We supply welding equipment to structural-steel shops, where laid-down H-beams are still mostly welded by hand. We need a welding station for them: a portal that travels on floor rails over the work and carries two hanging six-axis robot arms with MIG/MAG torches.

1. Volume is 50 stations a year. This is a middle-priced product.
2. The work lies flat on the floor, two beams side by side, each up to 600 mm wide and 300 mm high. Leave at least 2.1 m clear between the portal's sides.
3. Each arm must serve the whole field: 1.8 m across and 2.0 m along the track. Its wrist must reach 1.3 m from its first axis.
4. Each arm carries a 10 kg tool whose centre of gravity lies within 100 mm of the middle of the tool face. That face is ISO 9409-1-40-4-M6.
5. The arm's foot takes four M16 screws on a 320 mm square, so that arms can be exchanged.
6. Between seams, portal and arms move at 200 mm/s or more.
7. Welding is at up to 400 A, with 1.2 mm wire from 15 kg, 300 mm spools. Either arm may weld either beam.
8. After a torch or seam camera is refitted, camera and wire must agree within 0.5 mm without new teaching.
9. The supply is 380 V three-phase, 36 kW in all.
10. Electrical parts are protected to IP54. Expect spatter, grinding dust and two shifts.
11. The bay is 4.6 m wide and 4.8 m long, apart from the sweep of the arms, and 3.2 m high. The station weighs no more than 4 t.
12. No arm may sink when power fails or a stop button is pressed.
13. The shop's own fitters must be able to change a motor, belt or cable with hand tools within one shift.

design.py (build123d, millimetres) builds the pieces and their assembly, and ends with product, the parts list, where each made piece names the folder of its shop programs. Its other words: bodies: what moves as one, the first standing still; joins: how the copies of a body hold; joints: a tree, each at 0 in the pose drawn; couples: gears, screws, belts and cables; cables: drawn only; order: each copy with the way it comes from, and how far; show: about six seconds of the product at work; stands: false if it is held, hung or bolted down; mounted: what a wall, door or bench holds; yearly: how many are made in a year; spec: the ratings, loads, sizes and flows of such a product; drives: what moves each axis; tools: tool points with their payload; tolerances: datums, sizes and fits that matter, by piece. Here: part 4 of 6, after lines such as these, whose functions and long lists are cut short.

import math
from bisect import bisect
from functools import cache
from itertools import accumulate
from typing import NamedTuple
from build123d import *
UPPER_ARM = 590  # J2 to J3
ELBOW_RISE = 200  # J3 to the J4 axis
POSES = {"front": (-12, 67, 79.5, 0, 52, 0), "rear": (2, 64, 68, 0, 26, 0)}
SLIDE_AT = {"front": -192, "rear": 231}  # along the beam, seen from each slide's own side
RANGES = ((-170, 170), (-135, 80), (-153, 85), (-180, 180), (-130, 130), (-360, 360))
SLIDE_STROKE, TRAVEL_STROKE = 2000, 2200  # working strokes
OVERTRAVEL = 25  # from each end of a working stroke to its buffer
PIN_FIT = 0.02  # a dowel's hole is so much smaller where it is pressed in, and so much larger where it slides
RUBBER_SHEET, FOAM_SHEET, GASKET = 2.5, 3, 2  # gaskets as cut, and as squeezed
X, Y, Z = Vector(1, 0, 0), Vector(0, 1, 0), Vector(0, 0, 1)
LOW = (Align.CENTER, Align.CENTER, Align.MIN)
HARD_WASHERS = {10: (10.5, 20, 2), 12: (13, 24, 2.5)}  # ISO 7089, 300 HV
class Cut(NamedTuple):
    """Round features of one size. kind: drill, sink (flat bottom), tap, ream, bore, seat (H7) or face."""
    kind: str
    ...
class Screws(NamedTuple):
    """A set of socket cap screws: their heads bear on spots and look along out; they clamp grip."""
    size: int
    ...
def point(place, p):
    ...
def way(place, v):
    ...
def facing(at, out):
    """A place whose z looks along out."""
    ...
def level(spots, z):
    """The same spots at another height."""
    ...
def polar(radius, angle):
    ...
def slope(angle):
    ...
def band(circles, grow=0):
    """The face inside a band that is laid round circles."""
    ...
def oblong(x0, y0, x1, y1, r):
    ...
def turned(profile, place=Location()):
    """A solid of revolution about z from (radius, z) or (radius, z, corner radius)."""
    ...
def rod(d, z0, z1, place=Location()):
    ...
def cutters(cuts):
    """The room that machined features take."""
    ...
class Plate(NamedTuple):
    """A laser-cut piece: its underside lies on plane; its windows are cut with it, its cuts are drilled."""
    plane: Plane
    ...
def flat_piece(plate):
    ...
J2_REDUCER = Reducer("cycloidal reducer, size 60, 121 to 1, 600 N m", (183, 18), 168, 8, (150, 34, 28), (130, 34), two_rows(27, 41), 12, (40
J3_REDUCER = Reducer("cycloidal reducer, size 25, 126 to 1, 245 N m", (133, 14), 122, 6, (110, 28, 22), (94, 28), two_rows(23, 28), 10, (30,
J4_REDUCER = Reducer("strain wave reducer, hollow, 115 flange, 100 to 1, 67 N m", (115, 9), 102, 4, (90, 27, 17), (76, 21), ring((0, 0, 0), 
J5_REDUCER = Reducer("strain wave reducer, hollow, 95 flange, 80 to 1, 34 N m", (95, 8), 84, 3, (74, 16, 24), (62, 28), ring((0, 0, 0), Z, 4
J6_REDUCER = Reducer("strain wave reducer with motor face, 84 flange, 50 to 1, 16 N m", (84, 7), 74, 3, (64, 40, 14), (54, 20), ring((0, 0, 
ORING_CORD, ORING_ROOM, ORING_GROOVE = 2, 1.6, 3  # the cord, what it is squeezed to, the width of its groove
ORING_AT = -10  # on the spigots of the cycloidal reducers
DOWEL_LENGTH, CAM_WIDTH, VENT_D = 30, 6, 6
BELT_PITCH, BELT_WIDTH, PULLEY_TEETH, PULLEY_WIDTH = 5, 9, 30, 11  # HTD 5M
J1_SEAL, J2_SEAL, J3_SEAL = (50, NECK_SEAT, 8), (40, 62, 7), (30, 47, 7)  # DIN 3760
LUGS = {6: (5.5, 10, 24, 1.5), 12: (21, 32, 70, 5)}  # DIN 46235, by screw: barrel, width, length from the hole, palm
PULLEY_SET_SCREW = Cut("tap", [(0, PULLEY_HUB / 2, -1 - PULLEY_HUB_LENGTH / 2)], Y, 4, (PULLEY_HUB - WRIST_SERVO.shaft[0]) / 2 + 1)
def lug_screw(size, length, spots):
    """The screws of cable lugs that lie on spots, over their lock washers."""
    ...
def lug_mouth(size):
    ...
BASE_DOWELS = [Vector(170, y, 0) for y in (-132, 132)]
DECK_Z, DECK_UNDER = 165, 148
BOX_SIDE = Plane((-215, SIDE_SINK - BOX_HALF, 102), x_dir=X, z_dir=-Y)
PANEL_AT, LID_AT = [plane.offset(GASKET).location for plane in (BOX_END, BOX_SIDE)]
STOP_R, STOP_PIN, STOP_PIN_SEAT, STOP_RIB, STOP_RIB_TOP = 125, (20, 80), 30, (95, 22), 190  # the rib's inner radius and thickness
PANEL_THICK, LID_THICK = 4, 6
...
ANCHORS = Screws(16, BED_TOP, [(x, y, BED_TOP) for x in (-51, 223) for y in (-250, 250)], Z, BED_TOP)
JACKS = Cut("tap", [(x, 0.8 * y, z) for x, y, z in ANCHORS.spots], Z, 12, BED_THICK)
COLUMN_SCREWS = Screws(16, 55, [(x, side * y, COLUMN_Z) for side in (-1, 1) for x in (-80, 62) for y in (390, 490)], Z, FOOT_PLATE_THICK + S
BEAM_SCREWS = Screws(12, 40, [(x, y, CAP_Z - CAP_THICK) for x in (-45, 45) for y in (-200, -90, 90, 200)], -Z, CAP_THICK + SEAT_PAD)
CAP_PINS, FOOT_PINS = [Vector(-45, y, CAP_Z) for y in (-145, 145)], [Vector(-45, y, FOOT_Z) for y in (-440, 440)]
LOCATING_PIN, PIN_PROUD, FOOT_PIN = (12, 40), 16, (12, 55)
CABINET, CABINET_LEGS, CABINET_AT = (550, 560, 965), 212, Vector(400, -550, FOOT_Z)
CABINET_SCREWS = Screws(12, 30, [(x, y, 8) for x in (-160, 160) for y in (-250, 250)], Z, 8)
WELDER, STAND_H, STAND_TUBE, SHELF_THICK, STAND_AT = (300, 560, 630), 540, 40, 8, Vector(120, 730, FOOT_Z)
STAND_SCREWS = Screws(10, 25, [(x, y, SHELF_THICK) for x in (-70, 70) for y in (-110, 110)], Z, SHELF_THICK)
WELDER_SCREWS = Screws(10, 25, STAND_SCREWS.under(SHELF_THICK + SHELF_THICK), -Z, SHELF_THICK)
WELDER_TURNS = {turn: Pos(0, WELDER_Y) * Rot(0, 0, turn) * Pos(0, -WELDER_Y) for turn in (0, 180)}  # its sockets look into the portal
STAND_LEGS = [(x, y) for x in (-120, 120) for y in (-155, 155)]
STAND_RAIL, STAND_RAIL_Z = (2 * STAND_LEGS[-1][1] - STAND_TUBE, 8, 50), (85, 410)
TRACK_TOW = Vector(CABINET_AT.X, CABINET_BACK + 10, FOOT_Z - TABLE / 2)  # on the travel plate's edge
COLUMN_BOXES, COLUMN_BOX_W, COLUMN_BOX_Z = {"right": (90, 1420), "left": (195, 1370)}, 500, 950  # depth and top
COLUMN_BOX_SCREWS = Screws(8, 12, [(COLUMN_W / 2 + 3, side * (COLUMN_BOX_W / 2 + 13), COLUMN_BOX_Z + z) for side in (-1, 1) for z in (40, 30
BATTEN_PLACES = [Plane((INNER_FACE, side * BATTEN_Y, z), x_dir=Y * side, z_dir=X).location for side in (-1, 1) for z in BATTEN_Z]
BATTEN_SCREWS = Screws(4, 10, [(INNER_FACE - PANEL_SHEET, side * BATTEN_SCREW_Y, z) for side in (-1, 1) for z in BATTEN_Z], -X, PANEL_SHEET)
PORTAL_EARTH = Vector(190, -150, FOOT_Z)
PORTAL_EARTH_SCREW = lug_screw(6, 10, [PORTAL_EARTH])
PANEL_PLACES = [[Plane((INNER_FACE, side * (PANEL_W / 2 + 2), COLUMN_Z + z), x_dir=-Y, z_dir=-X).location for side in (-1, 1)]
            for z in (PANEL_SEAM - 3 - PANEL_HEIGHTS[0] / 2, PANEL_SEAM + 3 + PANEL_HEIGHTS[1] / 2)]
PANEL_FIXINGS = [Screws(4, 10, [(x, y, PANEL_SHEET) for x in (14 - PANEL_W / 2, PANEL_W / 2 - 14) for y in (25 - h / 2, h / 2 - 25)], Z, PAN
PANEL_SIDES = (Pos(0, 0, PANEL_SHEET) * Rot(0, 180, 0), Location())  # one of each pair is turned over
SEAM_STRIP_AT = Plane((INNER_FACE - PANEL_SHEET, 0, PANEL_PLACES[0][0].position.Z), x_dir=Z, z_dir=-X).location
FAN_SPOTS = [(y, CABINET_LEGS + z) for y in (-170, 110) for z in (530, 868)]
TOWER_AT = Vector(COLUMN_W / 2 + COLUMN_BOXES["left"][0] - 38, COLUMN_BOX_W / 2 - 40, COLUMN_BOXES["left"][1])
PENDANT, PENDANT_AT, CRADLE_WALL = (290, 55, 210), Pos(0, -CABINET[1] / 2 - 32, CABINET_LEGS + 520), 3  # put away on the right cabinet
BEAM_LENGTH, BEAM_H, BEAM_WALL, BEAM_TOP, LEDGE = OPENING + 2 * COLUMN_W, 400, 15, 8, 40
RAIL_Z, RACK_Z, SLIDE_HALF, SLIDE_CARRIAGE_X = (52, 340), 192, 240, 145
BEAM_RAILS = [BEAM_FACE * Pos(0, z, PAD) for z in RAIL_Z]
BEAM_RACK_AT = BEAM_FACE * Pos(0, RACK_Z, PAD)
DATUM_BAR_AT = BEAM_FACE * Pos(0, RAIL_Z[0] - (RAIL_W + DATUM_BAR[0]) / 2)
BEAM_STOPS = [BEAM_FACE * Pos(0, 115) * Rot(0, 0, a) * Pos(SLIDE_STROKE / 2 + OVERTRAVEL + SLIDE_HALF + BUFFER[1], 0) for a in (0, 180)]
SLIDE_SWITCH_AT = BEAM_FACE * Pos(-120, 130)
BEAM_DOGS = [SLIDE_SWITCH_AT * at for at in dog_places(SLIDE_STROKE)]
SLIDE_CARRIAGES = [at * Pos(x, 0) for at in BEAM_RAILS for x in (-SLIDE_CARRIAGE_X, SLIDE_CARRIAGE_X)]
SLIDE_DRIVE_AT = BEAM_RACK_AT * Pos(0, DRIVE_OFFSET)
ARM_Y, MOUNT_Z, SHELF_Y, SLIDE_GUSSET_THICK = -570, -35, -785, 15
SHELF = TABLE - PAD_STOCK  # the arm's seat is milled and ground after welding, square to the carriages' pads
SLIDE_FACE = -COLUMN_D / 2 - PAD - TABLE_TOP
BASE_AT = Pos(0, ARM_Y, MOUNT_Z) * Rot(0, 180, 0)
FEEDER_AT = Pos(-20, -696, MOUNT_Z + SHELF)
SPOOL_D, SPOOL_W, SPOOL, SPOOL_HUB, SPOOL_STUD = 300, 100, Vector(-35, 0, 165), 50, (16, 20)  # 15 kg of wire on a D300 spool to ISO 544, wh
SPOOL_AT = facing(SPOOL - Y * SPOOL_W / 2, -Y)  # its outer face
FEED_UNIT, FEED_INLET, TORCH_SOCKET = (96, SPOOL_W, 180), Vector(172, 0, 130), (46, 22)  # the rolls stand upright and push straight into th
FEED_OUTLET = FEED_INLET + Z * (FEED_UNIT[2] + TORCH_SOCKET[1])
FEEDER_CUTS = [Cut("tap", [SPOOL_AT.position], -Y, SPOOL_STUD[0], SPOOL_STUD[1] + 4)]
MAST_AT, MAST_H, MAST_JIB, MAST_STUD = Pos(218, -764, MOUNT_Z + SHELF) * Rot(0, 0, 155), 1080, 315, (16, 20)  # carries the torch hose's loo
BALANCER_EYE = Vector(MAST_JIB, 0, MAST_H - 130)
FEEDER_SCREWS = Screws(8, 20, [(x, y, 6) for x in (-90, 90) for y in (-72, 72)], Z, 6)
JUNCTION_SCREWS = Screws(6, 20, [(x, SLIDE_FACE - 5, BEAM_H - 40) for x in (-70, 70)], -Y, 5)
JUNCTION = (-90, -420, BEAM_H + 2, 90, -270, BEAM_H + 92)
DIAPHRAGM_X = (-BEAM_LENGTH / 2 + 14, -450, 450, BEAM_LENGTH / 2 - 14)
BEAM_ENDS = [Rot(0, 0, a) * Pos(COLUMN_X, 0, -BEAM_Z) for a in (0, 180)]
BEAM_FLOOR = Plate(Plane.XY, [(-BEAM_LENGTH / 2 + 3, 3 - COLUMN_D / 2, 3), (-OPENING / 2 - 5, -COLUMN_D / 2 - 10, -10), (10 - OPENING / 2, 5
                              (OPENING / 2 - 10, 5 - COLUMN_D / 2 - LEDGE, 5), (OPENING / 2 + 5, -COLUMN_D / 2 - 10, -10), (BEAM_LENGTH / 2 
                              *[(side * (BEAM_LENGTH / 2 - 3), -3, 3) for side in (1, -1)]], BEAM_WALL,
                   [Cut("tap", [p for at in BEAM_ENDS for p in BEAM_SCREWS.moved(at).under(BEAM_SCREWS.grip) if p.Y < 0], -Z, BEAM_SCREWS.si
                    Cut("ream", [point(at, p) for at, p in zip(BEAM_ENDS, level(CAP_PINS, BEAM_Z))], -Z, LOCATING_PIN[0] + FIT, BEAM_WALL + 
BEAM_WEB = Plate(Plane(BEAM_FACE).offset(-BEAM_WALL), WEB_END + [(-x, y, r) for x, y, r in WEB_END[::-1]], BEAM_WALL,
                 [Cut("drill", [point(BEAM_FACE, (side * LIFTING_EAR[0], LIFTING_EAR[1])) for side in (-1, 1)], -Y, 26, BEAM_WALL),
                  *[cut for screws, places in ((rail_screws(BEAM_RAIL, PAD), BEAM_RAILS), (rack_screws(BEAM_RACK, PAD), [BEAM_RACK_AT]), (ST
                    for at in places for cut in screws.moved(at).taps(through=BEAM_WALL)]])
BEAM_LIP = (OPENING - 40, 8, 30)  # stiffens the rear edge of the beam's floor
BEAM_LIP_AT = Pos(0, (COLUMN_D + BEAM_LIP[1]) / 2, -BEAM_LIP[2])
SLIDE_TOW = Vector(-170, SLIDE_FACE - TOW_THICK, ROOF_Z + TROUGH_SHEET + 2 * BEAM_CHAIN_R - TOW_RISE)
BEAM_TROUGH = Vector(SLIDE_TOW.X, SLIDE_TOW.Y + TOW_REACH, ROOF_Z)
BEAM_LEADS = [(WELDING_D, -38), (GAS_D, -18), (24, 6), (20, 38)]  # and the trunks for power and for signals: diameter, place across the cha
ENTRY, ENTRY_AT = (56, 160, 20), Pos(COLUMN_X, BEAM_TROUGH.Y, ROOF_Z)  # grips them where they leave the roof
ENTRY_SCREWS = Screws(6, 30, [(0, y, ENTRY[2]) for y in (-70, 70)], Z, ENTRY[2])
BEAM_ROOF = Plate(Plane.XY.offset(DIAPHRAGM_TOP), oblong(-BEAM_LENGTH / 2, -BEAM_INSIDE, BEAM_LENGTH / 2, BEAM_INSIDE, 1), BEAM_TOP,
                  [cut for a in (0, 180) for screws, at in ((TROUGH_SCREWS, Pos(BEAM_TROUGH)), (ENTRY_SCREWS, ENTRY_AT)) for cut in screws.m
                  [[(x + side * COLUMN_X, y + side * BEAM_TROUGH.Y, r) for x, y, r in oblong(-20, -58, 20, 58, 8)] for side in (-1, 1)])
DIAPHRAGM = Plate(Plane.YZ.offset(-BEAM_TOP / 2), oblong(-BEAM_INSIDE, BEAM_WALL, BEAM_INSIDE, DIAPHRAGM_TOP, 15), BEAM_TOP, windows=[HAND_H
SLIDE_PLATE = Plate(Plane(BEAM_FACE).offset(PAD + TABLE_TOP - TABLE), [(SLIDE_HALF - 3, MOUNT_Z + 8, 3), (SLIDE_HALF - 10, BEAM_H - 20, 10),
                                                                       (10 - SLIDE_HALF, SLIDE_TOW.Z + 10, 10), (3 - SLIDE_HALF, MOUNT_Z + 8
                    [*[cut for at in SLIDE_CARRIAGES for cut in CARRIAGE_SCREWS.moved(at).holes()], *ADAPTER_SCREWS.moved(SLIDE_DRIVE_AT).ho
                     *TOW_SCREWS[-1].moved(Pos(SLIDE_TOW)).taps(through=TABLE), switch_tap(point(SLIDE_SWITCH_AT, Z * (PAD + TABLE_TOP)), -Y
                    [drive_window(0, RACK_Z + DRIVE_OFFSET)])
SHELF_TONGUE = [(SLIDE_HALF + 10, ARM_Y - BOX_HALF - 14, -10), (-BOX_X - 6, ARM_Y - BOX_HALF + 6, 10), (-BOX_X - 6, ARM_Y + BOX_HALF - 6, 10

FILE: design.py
SLIDE_SHELF = Plate(Plane.XY.offset(MOUNT_Z), [(10 - SLIDE_HALF, SHELF_Y + 10, 10), (SLIDE_HALF - 10, SHELF_Y + 10, 10), *SHELF_TONGUE, (SLIDE_HALF - 1, SLIDE_FACE - 1, 1), (1 - SLIDE_HALF, SLIDE_FACE - 1, 1)], SHELF,
                    [*FOOT_SCREWS.moved(BASE_AT).taps(through=SHELF), *FEEDER_SCREWS.moved(FEEDER_AT).taps(through=SHELF), Cut("tap", [MAST_AT.position], Z, MAST_STUD[0], SHELF),
                     Cut("drill", [point(BASE_AT, p) for p in LIFTING_TAPS.spots], -Z, 14, SHELF + 0.5), Cut("ream", [point(BASE_AT, p) for p in BASE_DOWELS], -Z, 12 - PIN_FIT, SHELF + 0.5)])
SLIDE_GUSSET = Plate(Plane.YZ.offset(-SLIDE_GUSSET_THICK / 2), [(-1, 1, 1), (-1, 339, 1), (-30, 335, 5), (-335, 25, 5), (-339, 1, 1)], SLIDE_GUSSET_THICK)


def make_beam_floor():
    return flat_piece(BEAM_FLOOR)


def make_beam_lip():
    return sawn_bar(BEAM_LIP)


def make_beam_web():
    return flat_piece(BEAM_WEB)


def make_beam_roof():
    return flat_piece(BEAM_ROOF)


def make_diaphragm():
    return flat_piece(DIAPHRAGM)


def make_slide_plate():
    return flat_piece(SLIDE_PLATE)


def make_slide_shelf():
    return flat_piece(SLIDE_SHELF)


def make_slide_gusset():
    return flat_piece(SLIDE_GUSSET)


def make_wire_feeder():
    with BuildPart() as feeder:
        Box(220, 170, FEEDER_SCREWS.grip, align=LOW)
        with Locations(FEED_INLET):
            Box(*FEED_UNIT, align=LOW)
        fillet(feeder.edges().filter_by(Axis.Y).group_by(Axis.Z)[-1], 14)
        frame = [(-100, 5, 2), (100, 5, 2), (FEED_INLET.X + 40, FEED_INLET.Z, 8), (FEED_INLET.X + 40, FEED_INLET.Z + 50, 8), (SPOOL.X, SPOOL.Z, 35)]
        extrude(Plane.XZ.offset(-SPOOL_W / 2) * band(frame), 8, dir=Y)
        add([rod(TORCH_SOCKET[0], -TORCH_SOCKET[1], 0, Pos(FEED_OUTLET)), rod(76, 0, SPOOL_W / 2 + 70, facing(FEED_INLET + Z * 80, -Y))])  # torch socket, motor
        add(rod(SPOOL_HUB, -SPOOL_W, 0, SPOOL_AT))  # the braked hub is drawn fast on its arm
        add(cutters(FEEDER_SCREWS.holes() + FEEDER_CUTS), mode=Mode.SUBTRACT)
    return feeder.part


def make_wire_spool():
    r, bore = SPOOL_D / 2, SPOOL_HUB / 2 + 0.25
    return turned_piece([(bore, -SPOOL_W), (r, -SPOOL_W), (r, 5 - SPOOL_W), (r - 10, 5 - SPOOL_W), (r - 10, -5), (r, -5), (r, 0), (bore, 0)])


def make_spool_knob():
    d, length = SPOOL_STUD
    return turned_piece([(0, -length), (d / 2, -length), (d / 2, 0), (40, 0), (40, 12), (34, 18), (0, 18)])


def make_hose_mast():
    with BuildPart() as mast:
        add([rod(MAST_STUD[0], -MAST_STUD[1], 0), rod(32, 0, MAST_H + 15), rod(20, 0, MAST_JIB + 15, facing(Z * MAST_H, X))])
        add([rod(110, -25, 25, facing(BALANCER_EYE + Z * 55, Y)), rod(10, 100, 130, Pos(BALANCER_EYE))])
    return mast.part


def make_cable_entry():
    return sawn_bar(ENTRY, ENTRY_SCREWS.holes() + [Cut("drill", [(0, y, ENTRY[2])], Z, d + 0.2, ENTRY[2]) for d, y in BEAM_LEADS])


def make_junction_box():
    with BuildPart() as box:
        with Locations(JUNCTION[:3]):
            Box(*(Vector(JUNCTION[3:]) - Vector(JUNCTION[:3])), align=Align.MIN)
        fillet(box.edges().filter_by(Axis.Z), 8)
        with Locations((0, SLIDE_FACE - JUNCTION_SCREWS.grip / 2, BEAM_H - 60)):
            Box(170, JUNCTION_SCREWS.grip, 70, align=LOW)
        add(cutters(JUNCTION_SCREWS.holes()), mode=Mode.SUBTRACT)
    return box.part


WORK = {"narrow": (570, 275, 16, 20, 500), "wide": (530, 290, 20, 20, 900)}  # H-beams that lie with their webs level: depth, flange, web and flange thickness, length
WORK_AT = {"narrow": Pos(-470, -805, 0), "wide": Pos(262, -950, 0)}
ROOT_R = {"narrow": 16, "wide": 4}
WORK_CLAMP_Z, WORK_CLAMP_THICK = 45, 30  # on the far end of each H-beam's outer flange
RETURN_SCREWS = lug_screw(12, 20, [(x, 24, WORK_CLAMP_THICK / 2) for x in (-12, 27)])


def make_h_beam(kind):
    depth, flange, web, thick, length = WORK[kind]
    with BuildPart() as beam:
        with Locations((0, 0, flange / 2)):
            Box(depth, length, web)
            with GridLocations(depth - thick, 0, 2, 1):
                Box(thick, length, flange)
        fillet([e for e in beam.edges().filter_by(Axis.Y) if 1 < e.center().Z < flange - 1], ROOT_R[kind])
    return beam.part


def make_work_clamp():
    """It grips a flange that ends at the origin."""
    half = WORK["wide"][3] / 2
    with BuildPart() as clamp:
        extrude(band(oblong(-30, -45, 45, 42, 6)) - band(oblong(-half, -60, 25, 6, 3)), WORK_CLAMP_THICK / 2, dir=Z, both=True)
        add([turned([(0, half), (11, half), (11, half + 6), (7, half + 6), (7, 80), (0, 80)], facing((0, -30, 0), X)), rod(8, -35, 35, Pos(72, -30, 0))])  # spindle and tommy bar
        add(cutters(RETURN_SCREWS.taps()), mode=Mode.SUBTRACT)
    return clamp.part


# ---------------------------------------------------------------- where each copy stands, what carries it, and in which order it is fitted
PLACES, BODIES = {}, {"floor": []}
JOINTS, COUPLES, DRIVES, JOINS, TOOLS, CABLES, MOUNTED = [], [], [], [], [], [], []
SCREW_SIZES = set()


class Link(NamedTuple):
    """A body that moves as one, and the axes that its pieces are drawn in."""
    name: str
    at: Location

    def put(self, piece, place=Location()):
        PLACES.setdefault(piece, []).append(self.at * place)
        BODIES.setdefault(self.name, []).append(f"{piece}-{len(PLACES[piece])}")
        return BODIES[self.name][-1]

    def step(self, copies, out, travel):
        return {"put": [copies] if isinstance(copies, str) else copies, "from": way(self.at, out), "travel": travel}

    def fit(self, piece, out, travel, place=Location()):
        return self.step(self.put(piece, place), out, travel)

    def screw(self, screws, travel=None):
        SCREW_SIZES.add(screws[:2])
        return self.step([self.put(f"Screw M{screws.size}x{screws.length}", facing(p, screws.out)) for p in screws.spots], screws.out, travel or screws.length + 10)

    def screw_in_pairs(self, screws, lift, aside):
        """Four screws that come to their holes from both sides."""
        put = self.screw(screws)["put"]
        return [{"put": pair, "path": [way(self.at, screws.out * lift), way(self.at, aside * side)]} for side, pair in ((1, put[:2]), (-1, put[2:]))]

    def within(self, place):
        return Link(self.name, self.at * place)

    def joint(self, name, place=Location(), axis=Z, kind="hinge", span=None, moves=None):
        """The link that turns or slides on this one, drawn in the axes at place."""
        at = self.at * place
        JOINTS.append({"name": name, "type": kind, "on": self.name, "moves": moves or name, "at": at.position, "axis": way(at, axis), **({"range": span} if span else {})})
        return Link(moves or name, at)


def group(name, steps):
    return {"group": name, "steps": steps}


def last(piece):
    return f"{piece}-{len(PLACES[piece])}"


def join(how, first, *others):
    JOINS.extend([first, other, how] for other in others)


def servo_parts(name, link, rotor, place):
    """A motor's four parts, for one step."""
    return [link.put(f"{name} stator", place), link.put(f"{name} brake", place), link.put(f"{name} encoder", place), rotor.put(f"{name} rotor")]


def reducer_parts(axis, case, output, shaft):
    """A reducer's four parts, for one step."""
    return [case.put(f"{axis} reducer case"), case.put(f"{axis} main bearing"), output.put(f"{axis} reducer output"), shaft.put(f"{axis} reducer input")]


def geared(axis, joint, shaft, ratio):
    COUPLES.append({"follows": shaft.name, "drive": joint, "ratio": ratio, "between": [last(f"{axis} reducer input"), last(f"{axis} reducer output")], "unit": True})


def driven(joint, motor, rated, peak, speed):
    DRIVES.append({"joint": joint, "by": [last(f"{motor} stator"), last(f"{motor} rotor")], "rated": rated, "peak": peak, "speed": speed, "brake": True})


def set_screw(link, cut, length):
    """Tightened on the shaft beside the key."""
    top = Vector(cut.spots[0]) - cut.out * (cut.depth - 1 - length)
    return link.fit(f"Set screw M{cut.d}x{length}", cut.out, 20, facing(top, cut.out))


def grease_ports(link, spots, out, nipple="Grease nipple"):
    return link.step([link.put(nipple, facing(spots[0], out)), link.put("Set screw M8x8", facing(spots[1], out))], out, 40)


def blank_ports(link, spots):
    return [link.step([link.put("Sealing washer", Pos(p)) for p in spots], Z, 20), link.screw(Screws(6, 8, [p + Z * PORT_WASHER[2] for p in spots], Z, PORT_WASHER[2]))]


LUG_PLACES = {}


def lug(link, name, size, length, place):
    """A cable lug that lies on place, where the paint is masked, with its lock washer and screw."""
    LUG_PLACES[name] = link.within(place)
    return [link.fit(f"Lug M{size}", Z, 20, place), link.fit(f"Lock washer M{size}", Z, 20, place * Pos(0, 0, LUGS[size][3])), link.screw(lug_screw(size, length, [place.position]))]


def pressed(link, piece, place, out, into, travel=80):
    step = link.fit(piece, out, travel, place)
    join("press", last(piece), last(into))
    return step


def locating_pins(link, spots, into):
    """A round and a diamond pin that stand up from spots."""
    return [pressed(link, pin, Pos(p + Z * (PIN_PROUD - LOCATING_PIN[1])), Z, into) for pin, p in zip(("Dowel %dx%d" % LOCATING_PIN, "Diamond pin"), spots)]


def clocking_pin(link, size, foot, out, line, into):
    """A diamond pin that gives way along line, which runs to the spigot or round pin that centres the joint."""
    return pressed(link, "Diamond pin %dx%d" % size, Plane(foot, x_dir=out.cross(line), z_dir=out).location, out, into)


def on_washers(link, screws):
    seats = screws.under(HARD_WASHERS[screws.size][2])
    return [link.step([link.put(f"Washer M{screws.size}", facing(p, screws.out)) for p in seats], screws.out, 80), link.screw(screws, 120)]


HOSE_TURN = {"front": 94, "rear": 82}  # degrees from the forearm to the way of the hose through its holder

def hang_arm(name, slide):
    """One arm in its pose under a slide; gives the steps that build it on the bench, and its links."""
    pose = POSES[name]
    span = [[low - q, high - q] for (low, high), q in zip(RANGES, pose)]
    axis = [f"{name} J{k}" for k in range(1, 7)]
    base = slide.within(BASE_AT)
    turret = base.joint(axis[0], Rot(0, 0, pose[0]) * UPRIGHT, Y, span=span[0], moves=f"{name} turret")
    upper = turret.joint(axis[1], Pos(SHOULDER) * Rot(0, 0, 90 + pose[1]), span=span[1], moves=f"{name} upper arm")
    elbow = upper.joint(axis[2], Pos(UPPER_ARM, 0, 0) * Rot(0, 0, -90 - pose[2]), -Z, span=span[2], moves=f"{name} elbow")
    fore = elbow.joint(axis[3], Pos(J4_AXIS) * Rot(pose[3], 0, 0), X, span=span[3], moves=f"{name} forearm")
    wrist = fore.joint(axis[4], Pos(WRIST_CENTRE) * Rot(0, 0, pose[4]), span=span[4], moves=f"{name} wrist")
    hand = wrist.joint(axis[5], Rot(pose[5], 0, 0), X, span=span[5], moves=f"{name} flange")
    steps = []

    # J1: the reducer's case turns with the turret, its output stands on the base
    drum, neck = turret.within(ON_J1), turret.within(NECK_AT)
    wheel = drum.joint(f"{axis[0]} centre shaft", Rot(0, 0, -90))
    rotor = turret.joint(f"{axis[0]} rotor", J1_MOTOR_AT * Rot(0, 0, -90))
    pinion = rotor.within(Pos(0, 0, MOTOR_DECK - GEAR_Z + 1) * Rot(180, 0, 0))
    steps += [turret.fit("Turret", Y, 10), pressed(turret, "Dowel %dx%d" % STOP_PIN, facing(J1_STOP + Y * STOP_PIN_SEAT, -Y), -Y, "Turret"),
              group(f"{axis[0]} reducer", [drum.step(reducer_parts("J1", *[link.within(J1_AT) for link in (drum, base, wheel)]), Z, 10),
                                           {"put": [drum.put("J1 O-ring", J1_AT * Pos(0, 0, ORING_AT))], "from": way(drum.at, Z), "travel": 60},
                                           wheel.fit("Centre wheel", Z, 30, Pos(0, 0, GEAR_Z)), wheel.screw(WHEEL_SCREWS)]),
              drum.step(f"@{axis[0]} reducer", -Z, 80), turret.screw(J1_CASE_SCREWS),
              base.fit("Base", -Z, 120), base.screw(J1_OUT_SCREWS, 200),
              group(f"{axis[0]} tube", [base.fit("Guard tube", -Z, 10, Pos(0, 0, DECK_UNDER)), base.fit("Tube O-ring", Z, 160, Pos(0, 0, DECK_UNDER + TUBE_ORING)),
                                        *[pressed(base, "Tube liner", facing(p, out), out, "Guard tube", 100) for p, out in TUBE_MOUTHS]]),
              base.step(f"@{axis[0]} tube", -Z, 340), base.screw(TUBE_SCREWS, 180), base.fit("Harness clamp", -Z, 160, HARNESS_CLAMP_AT),
              pressed(turret, "J1 seal", facing(Y * (MOTOR_DECK - J1_SEAL_DEPTH), Y), Y, "Turret"), grease_ports(turret, J1_GREASE, Y),
              group(f"{axis[0]} neck", [neck.fit("Cable neck", Z, 10), neck.fit("Neck O-ring", -Z, 20, Pos(0, 0, -NECK_SPIGOT / 2)), turret.fit("Harness gland", Y, 20, facing(Y * (MOTOR_DECK + NECK_H), Y))]),
              neck.step(f"@{axis[0]} neck", Z, 40), neck.screw(NECK_SCREWS), turret.fit("Cable post", -Z, 30, J2_LEAD_POST),
              turret.fit("Motor O-ring", Y, 40, facing(J1_MOTOR - Y * ORING_ROOM / 2, Y)),
              group(f"{axis[0]} motor", [turret.step(servo_parts("2 kW motor", turret, rotor, J1_MOTOR_AT), Y, 10), pinion.fit("Pinion", -Z, 60), set_screw(pinion, PINION_SET_SCREW, 8)]),
              turret.step(f"@{axis[0]} motor", Y, 150), turret.screw(J1_MOTOR_SCREWS, 220)]
    geared("J1", axis[0], wheel, -35)
    COUPLES.append({"follows": rotor.name, "drive": wheel.name, "ratio": WHEEL_TEETH / PINION_TEETH, "between": [last("Pinion"), last("Centre wheel")]})
    driven(axis[0], "2 kW motor", 490, 1225, 170)

    # J2 and J3: the motor's keyed shaft enters the reducer's input shaft
    def cycloidal_joint(k, link, output, housing, u, motor, at, motor_at, out_at, seal, case_set, motor_set, grease, nipple, stops):
        rotor = link.joint(f"{axis[k - 1]} rotor", motor_at)
        seal_at = motor_at * Pos(0, 0, u.servo.spigot[1] + 10 + seal[2]) * Rot(180, 0, 0)
        parts = reducer_parts(f"J{k}", link.within(at), output.within(out_at), rotor.within(Pos(0, 0, at.position.Z - motor_at.position.Z)))
        return [group(f"{axis[k - 1]} reducer", [link.step(parts, Z, 10), link.fit(f"J{k} O-ring", -Z, 80, at * Pos(0, 0, ORING_AT))]),
                link.step(f"@{axis[k - 1]} reducer", Z, 120), link.screw(case_set), pressed(link, f"J{k} seal", seal_at, -Z, housing),
                grease_ports(link, grease, -Z, nipple), *[link.within(place).fit(stops.bumper, Z, 16) for place in stops.bumpers()],
                link.step(servo_parts(motor, link, rotor, motor_at), -Z, 80), link.screw(motor_set, sum(u.servo.lengths) + 20)], rotor

    fitted, rotor = cycloidal_joint(2, turret, upper, "Turret", J2_REDUCER, "2 kW motor", J2_AT, J2_MOTOR_AT, J2_OUT_AT, J2_SEAL, J2_CASE_SCREWS, J2_MOTOR_SCREWS, J2_GREASE, "Angled nipple", J2_STOPS)
    geared("J2", axis[1], rotor, 121)
    driven(axis[1], "2 kW motor", 600, 1500, 130)  # held to this speed for its bumpers' sake
    pinned = [upper.fit("Upper arm", Z, 10), *[clocking_pin(upper, (d, DOWEL_LENGTH), p + Z * DOWEL_LENGTH / 2, -Z, radius, "Upper arm") for p, radius, d in ARM_PINS]]
    steps += [*fitted, group(upper.name, pinned), upper.step(f"@{upper.name}", Z, 100), *on_washers(upper, J2_OUT_SCREWS), upper.step([upper.put("Set screw M8x8", Pos(p)) for p in ARM_VENTS], Z, 80)]
    housing = elbow.fit("Elbow housing", Z, 10)
    fitted, rotor = cycloidal_joint(3, elbow, upper, "Elbow housing", J3_REDUCER, "750 W motor", J3_AT, J3_MOTOR_AT, J3_OUT_AT, J3_SEAL, J3_CASE_SCREWS, J3_MOTOR_SCREWS, J3_GREASE, "Grease nipple", J3_STOPS)
    geared("J3", axis[2], rotor, 126)
    driven(axis[2], "750 W motor", 240, 610, 180)
    fitted = [housing, *fitted, elbow.fit("Cable post", Z, 160, Pos(CABLE_POST))]

    # J4: the motor lies under the side cover and turns the hollow input shaft by a belt
    # The wrist's four cables pass through this belt; to change it they are parted at plugs under the cover, which are not drawn
    shaft = elbow.joint(f"{axis[3]} input", J4_AT)
    rotor = elbow.joint(f"{axis[3]} rotor", J4_MOTOR_AT)
    pulley = shaft.within(Pos(0, 0, -J4_REDUCER.shaft[1]) * Rot(180, 0, 0))
    driver = rotor.within(Pos(0, 0, J4_PULLEY_X - PULLEY_WIDTH - J4_MOTOR_X))
    parts = reducer_parts("J4", elbow.within(J4_AT), fore.within(J4_OUT_AT), shaft)
    fitted += [group(f"{axis[3]} reducer", [elbow.step(parts, X, 10), pulley.fit("J4 pulley", Z, 20), pulley.screw(pulley_screws(J4_REDUCER))]),
               elbow.step(f"@{axis[3]} reducer", X, 80), elbow.screw(J4_CASE_SCREWS),
               group(f"{axis[3]} motor", [elbow.fit("J4 motor bracket", X, 10), elbow.step(servo_parts("200 W motor", elbow, rotor, J4_MOTOR_AT), -X, 50), elbow.screw(J4_MOTOR_SCREWS, 120),
                                          driver.fit("Motor pulley", Z, 30), set_screw(driver, PULLEY_SET_SCREW, 6)]),
               elbow.step([elbow.put("Shim", Pos(p)) for p in BRACKET_SCREWS.under(BRACKET_SCREWS.grip)], Z, 20),
               elbow.step(f"@{axis[3]} motor", Z, 80), elbow.screw(BRACKET_SCREWS),
               {"put": [elbow.put("J4 belt", Plane((J4_PULLEY_X - PULLEY_WIDTH / 2, ELBOW_RISE, 0), x_dir=Z, z_dir=X).location)], "in_place": "wound"}]
    geared("J4", axis[3], shaft, -100)
    COUPLES.append({"follows": rotor.name, "drive": shaft.name, "between": [last("Motor pulley"), last("J4 pulley")], "belt": last("J4 belt")})
    driven(axis[3], "200 W motor", 45, 134, 330)
    steps += [group(elbow.name, fitted), elbow.step(f"@{elbow.name}", -Z, 150), *on_washers(upper, J3_OUT_SCREWS),
              group(f"{axis[3]} flange", [fore.fit("J4 flange", X, 10, J4_FLANGE_AT), pressed(fore, "Dowel %dx%d" % HUB_DOWEL_SIZE, facing(HUB_DOWEL - X * HUB_DOWEL_SEAT, X), X, "J4 flange")]),
              fore.fit("Cable liner", X, 100, J4_FLANGE_AT), fore.step(f"@{axis[3]} flange", X, 30), fore.screw(J4_OUT_SCREWS), fore.fit("Forearm", X, 60), fore.screw(HUB_SCREWS, 400),
              *[pressed(fore, "Cup plug", facing(p - X * 4, X), X, "Forearm") for p in DRIVER_HOLES.spots]]

    # J5: the reducer sits in one cheek of the fork, the trunnion in the other
    shaft = fore.joint(f"{axis[4]} input", Pos(WRIST_CENTRE + Z * J5_PULLEY_Z))
    rotor = fore.joint(f"{axis[4]} rotor", J5_MOTOR_AT)
    driver = rotor.within(Pos(0, 0, J5_PULLEY_Z - BAY_FLOOR))
    parts = reducer_parts("J5", fore.within(J5_AT), wrist.within(J5_OUT_AT), Link(shaft.name, fore.at * J5_AT))
    bearing = Pos(0, 0, -WRIST_HALF)
    steps += [group(wrist.name, [wrist.fit("Wrist housing", X, 10), wrist.step([wrist.put("Wrist bearing outer ring", bearing), fore.put("Wrist bearing inner ring", Pos(WRIST_CENTRE) * bearing)], -Z, 30),
                                 wrist.fit("Back cap", -X, 20, BACK_CAP_AT), wrist.screw(BACK_CAP_SCREWS)]),
              wrist.step(f"@{wrist.name}", X, 150), fore.step(parts, Z, 70), fore.screw(J5_CASE_SCREWS), wrist.screw(J5_OUT_SCREWS, 140),
              fore.fit("Trunnion", -Z, 60, TRUNNION_AT), fore.screw(TRUNNION_SCREWS), shaft.fit("J5 pulley", Z, 20), shaft.screw(pulley_screws(J5_REDUCER)),
              group(f"{axis[4]} motor", [fore.fit("J5 motor plate", Z, 10), fore.step(servo_parts("200 W motor", fore, rotor, J5_MOTOR_AT), -Z, 50), fore.screw(J5_MOTOR_SCREWS, 120),
                                         driver.fit("Motor pulley", Z, 30), set_screw(driver, PULLEY_SET_SCREW, 6)]),
              fore.step(f"@{axis[4]} motor", Z, 140), fore.screw(MOTOR_PLATE_SCREWS),
              {"put": [fore.put("J5 belt", Pos(J5_MOTOR + Z * (J5_PULLEY_Z + PULLEY_WIDTH / 2)) * Rot(0, 0, -J5_SLOPE))], "in_place": "wound"}]
    join("press", last("Wrist bearing outer ring"), last("Wrist housing"))
    geared("J5", axis[4], shaft, -80)
    COUPLES.append({"follows": rotor.name, "drive": shaft.name, "between": [last("Motor pulley"), last("J5 pulley")], "belt": last("J5 belt")})
    driven(axis[4], "200 W motor", 34, 74, 360)

    # J6: motor and reducer go into the wrist housing as one
    rotor = wrist.joint(f"{axis[5]} rotor", J6_MOTOR_AT)
    flange = hand.within(FLANGE_AT)
    parts = reducer_parts("J6", wrist.within(J6_AT), hand.within(J6_AT), rotor.within(Pos(0, 0, J6_REDUCER.body[1])))
    steps += [group(f"{axis[5]} drive", [wrist.step(parts, X, 10), wrist.step(servo_parts("100 W motor", wrist, rotor, J6_MOTOR_AT), -X, 40), wrist.screw(J6_MOTOR_SCREWS, 110)]),
              wrist.step(f"@{axis[5]} drive", X, 160), wrist.screw(J6_CASE_SCREWS), flange.fit("Tool flange", Z, 30), flange.screw(J6_OUT_SCREWS)]
    geared("J6", axis[5], rotor, -50)
    driven(axis[5], "100 W motor", 11, 33, 600)
    TOOLS.append({"on": last("Tool flange"), "at": flange.at.position, "payload_kg": 10})

    # covers, after the harness has been drawn in
    steps += [fore.fit("Cable clamp", -Z, 40, BAY_CLAMP), fore.fit("Wrist plug", -Z, 40, WRIST_PLUG_AT), base.fit("Set screw M10x10", Y, 20, facing(J1_VENT, Y))]
    for side, cover in ((1, "Belt cover"), (-1, "Cable cover")):
        steps += [fore.fit("Cover gasket", Z * side, 40, Pos(0, 0, side * (FOREARM_SIDE - GASKET / 2) + GASKET / 2)), fore.fit(cover, Z * side, 50), fore.screw(COVER_SCREWS[side], 40),
                  pressed(fore, "Wrist cap", facing(WRIST_CENTRE + Z * side * FOREARM_COVER_TOP, Z * side), Z * side, cover)]
    panel, lid, rear = base.within(PANEL_AT), base.within(LID_AT), elbow.within(REAR_AT)
    steps += [*[link.within(at).fit("Conduit clamp", Z, 70) for link, places in ((turret, DRUM_CLAMPS), (upper, CONDUIT_CLAMPS)) for at in places], turret.within(CONDUIT_END_AT).fit("Conduit end", Z, 70),
              elbow.fit("Elbow gasket", Z, 50, Pos(0, 0, COVER_RIM)), group(f"{elbow.name} cover", [elbow.fit("Elbow cover", Z, 10), elbow.within(PORT_AT).fit("Grommet", -Y, 50)]),
              elbow.step(f"@{elbow.name} cover", Z, 50), elbow.screw(ELBOW_COVER_SCREWS, 60), rear.fit("Rear gasket", Z, 20), rear.fit("Rear plate", Z, 20), rear.screw(REAR_SCREWS),
              rear.step([rear.put("Blind gland", Pos(p)) for p in GLAND_SPOTS], Z, 20), elbow.step([elbow.put("Gland", facing(p, -Z)) for p in J3_GLANDS], -Z, 20),
              panel.fit("Panel gasket", Z, 20), panel.fit("Connector plate", Z, 20), panel.screw(PANEL_SCREWS), panel.step([panel.put("Socket", Pos(0, y, PANEL_THICK)) for y in SOCKET_AT], Z, 30), panel.screw(SOCKET_SCREWS, 40),
              group(f"{name} battery", [lid.fit("Battery lid", Z, 10), lid.step([lid.put("Standoff", facing(p, -Z)) for p in BOARD_SCREWS.under(STANDOFF + BOARD_THICK)], -Z, 20),
                                        lid.fit("Breather", Z, 20, Pos(VENT_AT)), *blank_ports(lid, [SPARE_PORT]),
                                        lid.fit("Battery board", -Z, 20, facing(Z * -STANDOFF, -Z)), lid.screw(BOARD_SCREWS)]),
              lid.fit("Lid gasket", Z, 20), lid.step(f"@{name} battery", Z, 60), lid.screw(LID_SCREWS), *blank_ports(base.within(BOX_SIDE.location), BOX_PORTS)]

    # what is added once the arm hangs
    torch = hand.within(TORCH_AT)
    holder = [hand.fit("Torch holder", X, 10)]
    for (first, second), out in HOLDER_PINS.values():
        holder += [pressed(hand, "Dowel %dx%d" % TORCH_DOWEL, facing(first - out * TORCH_DOWEL_SEAT, out), out, "Torch holder"),
                   clocking_pin(hand, TORCH_DOWEL, second - out * TORCH_DOWEL_SEAT, out, first - second, "Torch holder")]
    dress = [*base.screw_in_pairs(FOOT_SCREWS, 50, Y * 300),
             *lug(base, f"{name} earth", 6, BASE_EARTH_SCREW.length, Pos(BASE_EARTH) * Rot(0, 0, 170)), panel.step([panel.put("Plug", Pos(0, y, PANEL_THICK)) for y in SOCKET_AT], Z, 40),
             elbow.fit("Hose holder", -Z, 20, facing(HOSE_POST, -Z) * Rot(0, 0, -HOSE_TURN[name])), flange.fit("Dowel 6x16", Z, 30, Pos(TOOL_PIN - Z * FLANGE_THICK)),
             flange.fit("Shock sensor", Z, 30), flange.screw(TOOL_SCREWS, 90),
             group(f"{name} holder", holder), hand.step(f"@{name} holder", X, 30), *map(hand.screw, HOLDER_SCREWS), hand.fit("Seam camera", Z, 30), hand.screw(CAMERA_SCREWS),
             torch.fit("Torch clamp", Z, 30), torch.screw(CLAMP_SCREWS),
             {"put": [torch.put(piece) for piece in ("Torch body", "Torch neck", "Torch nozzle")],
              "path": [way(torch.at, -Z * 30)]}, torch.screw(PINCH_SCREW)]
    join("clamp", last("Torch clamp"), last("Torch body"))
    return steps, dress, (slide, turret, upper, elbow, fore, wrist, hand)


def rack_drive(name, link, joint, rack, sense):
    """A geared servo with its pinion, built aside and put through a plate onto its adapter."""
    pinion = link.joint(name)
    parts = [link.put("Geared servo case"), pinion.put("Geared servo shaft")]
    steps = [group(name, [link.step(parts, Z, 10), pinion.fit(f"{rack} pinion", -Z, 50), set_screw(pinion, RACK_PINION_SET_SCREW, 8)]), link.step(f"@{name}", Z, 100), link.screw(DRIVE_SCREWS, 260)]
    COUPLES.append({"follows": name, "drive": joint, "ratio": sense * math.degrees(1 / RACK_PINION_R), "between": [last(f"{rack} pinion"), last(rack)], "unit": True})
    return steps, parts


def drive_adapter(link):
    """Screwed under its plate before that goes on the carriages."""
    return [link.fit("Drive adapter", -Z, 20), link.screw(ADAPTER_SCREWS)]


def end_stop(link):
    return [link.fit("Stop block", Z, 20), link.screw(STOP_SCREWS), link.fit("Buffer", -X, 25, BUFFER_AT)]


def switch_dogs(link, places):
    return [step for at in places for step in (link.within(at).fit("Switch dog", Z, 20), link.within(at).screw(DOG_SCREWS))]


def fixed_end(trough, piece):
    end = trough.within(FIXED_END_AT)
    return [end.fit(piece, Z, 60), *map(end.screw, FIXED_END_SCREWS)]


def moving_end(tow, side, seat, piece):
    """The tow arm, screwed on from that side, and the chain's end on it."""
    end = tow.within(seat)
    return [tow.fit("Tow arm", Y * side, 20), tow.screw(TOW_SCREWS[side]), end.fit(piece, Z, 20), end.screw(MOVING_END_SCREWS)]


def lay_track(track):
    beds = [track.within(Pos(0, y, 0)) for y in in_a_row(BEDS * BED_LENGTH, BED_LENGTH)]
    rail, rack = track.within(TRACK_RAIL_AT), track.within(TRACK_RACK_AT)
    plates, anchors = [bed.put("Track bed") for bed in beds], [bed.put("Floor anchor", Pos(p)) for bed in beds for p in ANCHORS.spots]
    MOUNTED.extend([track.put("Grout"), *anchors])
    return [track.step(plates, Z, 50), track.step([bed.put(f"Set screw M{JACKS.d}x{BED_TOP}", Pos(p)) for bed in beds for p in JACKS.spots], Z, 50), track.step(anchors, Z, 50),
            {"put": [last("Grout")], "in_place": "poured"}, rack.fit("Track rack", Z, 30), rack.screw(rack_screws(TRACK_RACK)), rail.fit("Track rail", Z, 30), rail.screw(rail_screws(TRACK_RAIL)),
            *switch_dogs(track, TRACK_DOGS)]


def weld_column(column):
    steps = [column.fit("Foot plate", Z, 10), column.fit("Column shell", Z, 20), column.fit("Column head", Z, 20), column.fit("Column post", Z, 1700), column.fit("Column cap", Z, 20),
             column.step([column.put("Column batten", at) for at in BATTEN_PLACES], -X, 20)]
    join("weld", last("Column shell"), last("Foot plate"), last("Column head"), *steps[-1]["put"])
    join("weld", last("Column post"), last("Foot plate"), last("Column cap"), *steps[-1]["put"])
    join("weld", last("Column head"), last("Column cap"))
    for a in (0, 180):
        steps.append(column.within(Rot(0, 0, a)).fit("Column gusset", Y, 250, Pos(0, COLUMN_D / 2, COLUMN_Z)))
        join("weld", last("Column gusset"), last("Foot plate"), last("Column shell"))
    return steps


def weld_stand(stand):
    foot, legs = stand.fit("Stand shelf", Z, 10), [stand.put("Stand leg", Pos(x, y, SHELF_THICK)) for x, y in STAND_LEGS]
    steps = [foot, stand.step(legs, Z, 20)]
    for (x, _), pair in zip(STAND_LEGS[::2], (legs[:2], legs[2:])):
        steps.append(stand.step([stand.put("Stand rail", Pos(x, 0, z) * ALONG_TRACK) for z in STAND_RAIL_Z], X, 40))
        for leg in pair:
            join("weld", leg, *steps[-1]["put"])
    steps.append(stand.fit("Stand shelf", Z, 20, Pos(0, 0, STAND_H - SHELF_THICK)))
    for shelf in (foot, steps[-1]):
        join("weld", shelf["put"][0], *legs)
    return steps


def weld_beam(beam, faces):
    floors, webs = [[face.put(piece) for face in faces] for piece in ("Beam floor", "Beam web")]
    diaphragms = [beam.put("Diaphragm", Pos(x, 0, 0)) for x in DIAPHRAGM_X]
    steps = [*[beam.step(half, Z, 20) for half in floors], beam.step(webs, Z, 20), beam.step(diaphragms, Z, 420), beam.fit("Beam roof", Z, 120)]
    join("weld", *floors)
    for face, web, half in zip(faces, webs, floors):
        pads = [face.put("Rack pad", BEAM_RACK_AT), *[face.put("Rail pad", at) for at in BEAM_RAILS]]
        steps += [face.step(pads, -Y, 50), face.fit("Datum bar", -Y, 50, DATUM_BAR_AT)]
        join("weld", web, half, last("Beam roof"), *diaphragms, *pads, last("Datum bar"))
    for at in BEAM_ENDS:
        steps.append(beam.fit("Beam pad", -Z, 20, at))
        join("weld", last("Beam pad"), *floors)
    steps.append(beam.fit("Beam lip", -Z, 20, BEAM_LIP_AT))
    join("weld", last("Beam lip"), floors[1])
    return steps


def weld_pads(link, plate, carriages):
    pads = [link.put("Carriage pad", at * CARRIAGE_PAD_AT) for at in carriages]
    join("weld", last(plate), *pads)
    return link.step(pads, way(carriages[0], -Z), 20)

def erect():
    """The whole station; gives the order of assembly, and the links of both arms."""
    floor = Link("floor", Location())
    portal = floor.joint("travel", Pos(0, 0, SEAT_Z), Y, "slide", [side * (TRAVEL_STROKE / 2 + OVERTRAVEL) for side in (-1, 1)], "portal").within(Pos(0, 0, -SEAT_Z))
    order, arms = [], {}
    for side, turn, name in ((1, 0, "right"), (-1, 180, "left")):
        track = floor.within(Pos(side * COLUMN_X, BED_Y, 0) * Rot(0, 0, turn))
        foot = portal.within(Pos(side * COLUMN_X, 0, 0))
        column = foot.within(Rot(0, 0, turn))
        outward = lambda p: Pos(side * p.X, p.Y, p.Z)
        trough = floor.within(outward(Vector(COLUMN_X + TRACK_TOW.X, TRACK_TOW.Y + TOW_REACH)) * ALONG_TRACK)
        anchors = [trough.put("Trough anchor", Pos(p)) for p in TROUGH_SCREWS.spots]
        order += [*lay_track(track), track.step([column.put("Track carriage", at) for at in TRAVEL_CARRIAGES], -Y, TRACK_RAIL), *[step for at in TRACK_STOPS for step in end_stop(track.within(at))],
                  trough.fit("Chain trough", Z, 20), trough.step(anchors, Z, 20), *fixed_end(trough, "Track chain end")]
        MOUNTED.extend([last("Chain trough"), *anchors])
        upside = Pos(0, 0, FOOT_Z - TABLE / 2) * Rot(0, turn, 0) * Pos(0, 0, TABLE / 2 - FOOT_Z)
        table = [foot.fit("Travel plate", Z, 50, upside), weld_pads(column, "Travel plate", TRAVEL_CARRIAGES), column.fit("Foot pad", Z, 20), *drive_adapter(column.within(TRAVEL_DRIVE_AT * ALONG_TRACK))]
        join("weld", last("Travel plate"), last("Foot pad"))
        order += [group(f"{name} table", table), foot.step(f"@{name} table", Z, 50),
                  *[column.screw(CARRIAGE_SCREWS.moved(at)) for at in TRAVEL_CARRIAGES], foot.fit("Limit switch", Z, 80, outward(TRAVEL_SWITCH)),
                  *lug(foot, f"{name} earth", 6, PORTAL_EARTH_SCREW.length, outward(PORTAL_EARTH) * Rot(0, 0, -90)), *moving_end(foot.within(outward(TRACK_TOW)), 1, TOW_SEATS[1], "Track chain end")]
        steps, parts = rack_drive(f"{name} travel pinion", column.within(TRAVEL_DRIVE_AT), "travel", "Track rack", side)
        if side > 0:
            DRIVES.append({"joint": "travel", "by": parts, "rated": 1730, "peak": 5000, "speed": 250, "brake": True})
        order += [*steps, group(f"{name} column", weld_column(column)), column.step(f"@{name} column", Z, 100), foot.screw(COLUMN_SCREWS._replace(spots=[(side * x, y, z) for x, y, z in COLUMN_SCREWS.spots]))]
        order += locating_pins(column, CAP_PINS, "Column cap")
        box = [column.put(f"Column box {name}"), column.put(f"Rear stop button {name}", facing((COLUMN_W / 2 + 45, side * COLUMN_BOX_W / 2, COLUMN_BOXES[name][1] - 45), Y * side))]
        order += [column.step(box + ([column.put("Signal tower", Pos(TOWER_AT))] if side < 0 else []), X, 20), column.screw(COLUMN_BOX_SCREWS)]
        cabinet = foot.within(outward(CABINET_AT) * Rot(0, 0, turn))
        parts = [cabinet.put("Cabinet"), *[cabinet.put("Fan guard", facing((-CABINET[0] / 2, y, z), -X)) for y, z in FAN_SPOTS],
                 cabinet.put("Stop button", facing((0, -side * CABINET[1] / 2, CABINET_LEGS + 850), -Y * side))] + ([cabinet.put("Pendant cradle", PENDANT_AT)] if side > 0 else [])
        stand = foot.within(outward(STAND_AT))
        welder = stand.within(Pos(0, 0, STAND_H))
        order += [cabinet.step(parts, Z, 50), cabinet.screw(CABINET_SCREWS), group(f"{name} stand", weld_stand(stand)), stand.step(f"@{name} stand", Z, 50), stand.screw(STAND_SCREWS),
                  welder.fit("Welding set", Z, 50, WELDER_TURNS[turn]), welder.screw(WELDER_SCREWS)]
        if side > 0:
            order.append(cabinet.fit("Teach pendant", Z, 80, PENDANT_AT))
            join("rests", last("Teach pendant"), last("Pendant cradle"))

    beam = portal.within(Pos(0, 0, BEAM_Z))
    faces = {"front": beam, "rear": beam.within(Rot(0, 0, 180))}
    order += [group("crossbeam", weld_beam(beam, faces.values())), beam.step("@crossbeam", Z, 100)]
    for k, at in enumerate(BEAM_ENDS, 1):
        column = beam.within(at)
        order.append({"put": column.screw(BEAM_SCREWS)["put"], "path": [-Z * 50, way(column.at, -X * 200)]})  # through the open side
        order.append(column.step([column.put("Dowel %dx%d" % FOOT_PIN, Pos(p)) for p in level(FOOT_PINS, COLUMN_Z - FOOT_PIN[1])], Z, 80))
        join("press", f"Foot plate-{k}", *order[-1]["put"])
        lapping, *panels = [column.put(piece, place * side) for piece, places in zip(("Lower panel", "Upper panel"), PANEL_PLACES) for place, side in zip(places, PANEL_SIDES)]
        order += [column.step(panels, -X, 30), group(f"lapping panel {k}", [column.step(lapping, -X, 30), column.fit("Seam strip", -X, 20, SEAM_STRIP_AT)]), column.step(f"@lapping panel {k}", -X, 30),
                  *[column.screw(fixing.moved(place)) for fixing, places in zip(PANEL_FIXINGS, PANEL_PLACES) for place in places], column.screw(BATTEN_SCREWS)]
        join("weld", lapping, last("Seam strip"))

    for name, face in faces.items():
        travel = [side * (SLIDE_STROKE / 2 + OVERTRAVEL) - SLIDE_AT[name] for side in (-1, 1)]
        slide = face.joint(f"{name} cross slide", Pos(SLIDE_AT[name], 0, 0), X, "slide", travel, f"{name} slide")
        JOINTS[-1]["after"] = {f"{name} J1": -90 - POSES[name][0]}  # the arm swings along the track before it passes a column
        rack, trough, entry = face.within(BEAM_RACK_AT), face.within(Pos(BEAM_TROUGH)), face.within(ENTRY_AT)
        order += [rack.fit("Beam rack", Z, 30), rack.screw(rack_screws(BEAM_RACK, PAD)), *switch_dogs(face, BEAM_DOGS), entry.fit("Cable entry", Z, 20), entry.screw(ENTRY_SCREWS),
                  trough.fit("Chain trough", Z, 20), trough.screw(TROUGH_SCREWS), *fixed_end(trough, "Beam chain end")]
        for k, at in enumerate(BEAM_RAILS):
            rail = face.within(at)
            order += [rail.fit("Beam rail", Z, 40), rail.screw(rail_screws(BEAM_RAIL, PAD)), rail.step([slide.put("Beam carriage", place) for place in SLIDE_CARRIAGES[2 * k:2 * k + 2]], X, BEAM_RAIL)]
        order += [step for at in BEAM_STOPS for step in end_stop(face.within(at))]
        weldment = [slide.fit("Slide plate", -Y, 10), slide.fit("Slide shelf", -Y, 20),
                    slide.step([slide.put("Slide gusset", Pos(side * (SLIDE_HALF - 22), SLIDE_FACE, MOUNT_Z + SHELF)) for side in (-1, 1)], -Y, 420), weld_pads(slide, "Slide plate", SLIDE_CARRIAGES),
                    *drive_adapter(slide.within(SLIDE_DRIVE_AT))]
        join("weld", last("Slide plate"), last("Slide shelf"), *weldment[2]["put"])
        join("weld", last("Slide shelf"), *weldment[2]["put"])
        order += [group(slide.name, weldment), slide.step(f"@{slide.name}", -Y, 50), *[slide.screw(CARRIAGE_SCREWS.moved(at)) for at in SLIDE_CARRIAGES]]
        steps, parts = rack_drive(f"{name} slide pinion", slide.within(SLIDE_DRIVE_AT), f"{name} cross slide", "Beam rack", -1)
        DRIVES.append({"joint": f"{name} cross slide", "by": parts, "rated": 1730, "peak": 5000, "speed": 250, "brake": True})
        feeder, base = slide.within(FEEDER_AT), slide.within(BASE_AT)
        order += [*steps, slide.fit("Limit switch", -Y, 80, SLIDE_SWITCH_AT), slide.fit("Junction box", -Y, 160), slide.screw(JUNCTION_SCREWS), *moving_end(slide.within(Pos(SLIDE_TOW)), -1, TOW_SEATS[0], "Beam chain end"),
                  *locating_pins(base, BASE_DOWELS, "Slide shelf")]
        bench, dress, arms[name] = hang_arm(name, slide)
        order += [group(f"{name} arm", bench), base.step(f"@{name} arm", Z, 100), *dress, feeder.fit("Wire feeder", -Y, 250), feeder.screw(FEEDER_SCREWS), slide.fit("Hose mast", Z, 30, MAST_AT),
                  feeder.fit("Wire spool", -Y, 2 * SPOOL_W, SPOOL_AT), feeder.fit("Spool knob", -Y, 30, SPOOL_AT)]
    order.append(floor.step([floor.put(f"H-beam {kind}", place) for kind, place in WORK_AT.items()], -Y, 1200))
    for side, kind in ((1, "wide"), (-1, "narrow")):
        depth, _, _, thick, length = WORK[kind]
        clamp = floor.within(WORK_AT[kind] * Pos(side * (depth - thick) / 2, length / 2, WORK_CLAMP_Z))
        order.append(clamp.fit("Work clamp", Y, 60))
        join("clamp", last("Work clamp"), last(f"H-beam {kind}"))
        for p, a, lead in zip(RETURN_SCREWS.under(RETURN_SCREWS.grip), (180, 0), ("bond", "return")[::side]):
            order += lug(clamp, f"{kind} {lead}", 12, RETURN_SCREWS.length, Pos(p) * Rot(0, 0, a))
    return order, arms


ORDER, ARMS = erect()


# ---------------------------------------------------------------- cables
def on(link, *spots):
    """Way points that a link carries."""
    return [(link.name, point(link.at, p)) for p in spots]


def bent(d, corners, bend=0):
    """Straight runs, with bends of three to five diameters' radius at the corners, or up to that of its chain."""
    legs = [b - a for (_, a), (_, b) in zip(corners, corners[1:])]
    turns = [0, *(slope(a.get_angle(b) / 2) for a, b in zip(legs, legs[1:])), 0]
    radii = [min(bend or 5 * d, 0.98 * leg.length / max(a + b, 0.01)) for leg, a, b in zip(legs, turns, turns[1:])]
    through = [[*corners[0], legs[0].normalized()]]
    for k, (link, corner) in enumerate(corners[1:-1], 1):
        reach, before, after = min(radii[k - 1:k + 1]) * turns[k], legs[k - 1].normalized(), legs[k].normalized()
        through += [[link, corner - before * reach, before], [link, corner + after * reach, after]] if reach > 0.5 else [[link, corner, before]]
    return through + [[*corners[-1], legs[-1].normalized()]]


def wire(d, finish, corners, bend=0):
    CABLES.append({"d": d, "finish": finish, "through": bent(d, corners, bend)})


def hose(d, finish, spots, start, end):
    """A smooth curve through the way points."""
    curve = Edge.make_spline([p for _, p in spots], [start.normalized(), end.normalized()], scale=False)
    CABLES.append({"d": d, "finish": finish, "through": [[link, p, curve.tangent_at(p)] for link, p in spots]})


def beside(corners, offset):
    """The corners of one cable of a bundle; offset lies across the first run."""
    legs = [(b - a).normalized() for (_, a), (_, b) in zip(corners, corners[1:])]
    run = []
    for (link, corner), before, after in zip(corners, legs[:1] + legs, legs + legs[-1:]):
        shift = offset - before * (offset.dot(before + after) / before.dot(before + after))
        run.append((link, corner + shift))
        offset = shift - after * shift.dot(after)
    return run


def drawn_in(conduit, first, last):
    """The way points of a cable in a conduit; it lies first off the middle at the start, and winds evenly round to last."""
    offsets = [first]
    for (*_, before), (*_, after) in zip(conduit, conduit[1:]):
        offsets.append(offsets[-1] - (before + after) * (offsets[-1].dot(after) / (1 + before.dot(after))))
    twist = math.degrees(math.atan2(offsets[-1].cross(last).dot(conduit[-1][2]), offsets[-1].dot(last))) / (len(conduit) - 1)
    return [[link, p + offset.rotate(Axis((0, 0, 0), along), k * twist), along] for k, ((link, p, along), offset) in enumerate(zip(conduit, offsets))]


def from_lug(name, size, run):
    """The way points of a lead as it leaves its lug."""
    return on(LUG_PLACES[name], lug_mouth(size), lug_mouth(size) + X * run)


POWER, SIGNAL, SLEEVE, RUBBER, EARTH = "#1d1d1f plastic", "#46474a plastic", "#dcdcd8 plastic", "black rubber", "#7f9a3a plastic"
SLACK_TURN = [(0, 0, 42), (-15, -135, 42), (100, -108, 44), (142, 0, 52), (88, 116, 64), (-45, 125, 82), (-100, 0, BOX_ROOF - HARNESS_POST)]  # of the harness in the base
HOSE_LOOP = {"front": [(258, 372), (369, 478), (511, 462), (616, 359), (670, 257), (712, 150)], "rear": [(305, 312), (440, 300), (578, 189), (668, 100)]}
HOSE_SIDE, LEAD_D = FAR_SIDE - HOSE_EYE.Z, 16
# The torch hose is 3.6 m long and slides in its holder. It leaves the feeder straight upward; what J1 to J6 don't take stands in one wide arch, which a spring balancer draws up
STORE_RISE, HOSE_DROP = {"front": 180, "rear": 275}, Vector(-290, -570, 45)


def arch(start, end, rise):
    """Way points up from start, over a half circle and down to end."""
    left, right = level([start, end], start.Z + rise)
    across = (left - right) / 2
    return [start, (start + left) / 2, *[right + across * (1 + p.X) + Z * across.length * p.Y for p in (polar(1, a) for a in range(0, 181, 30))], (right + end) / 2, end]


def coil(angle, r, z0, z1):
    """Corners of a slack turn round J5, from the wrist's angle to where it leaves toward the elbow."""
    count = round((450 - angle) / 45)
    return [WRIST_CENTRE + polar(r, angle + (450 - angle) * k / count) + Z * (z0 + (z1 - z0) * k / count) for k in range(count + 1)]
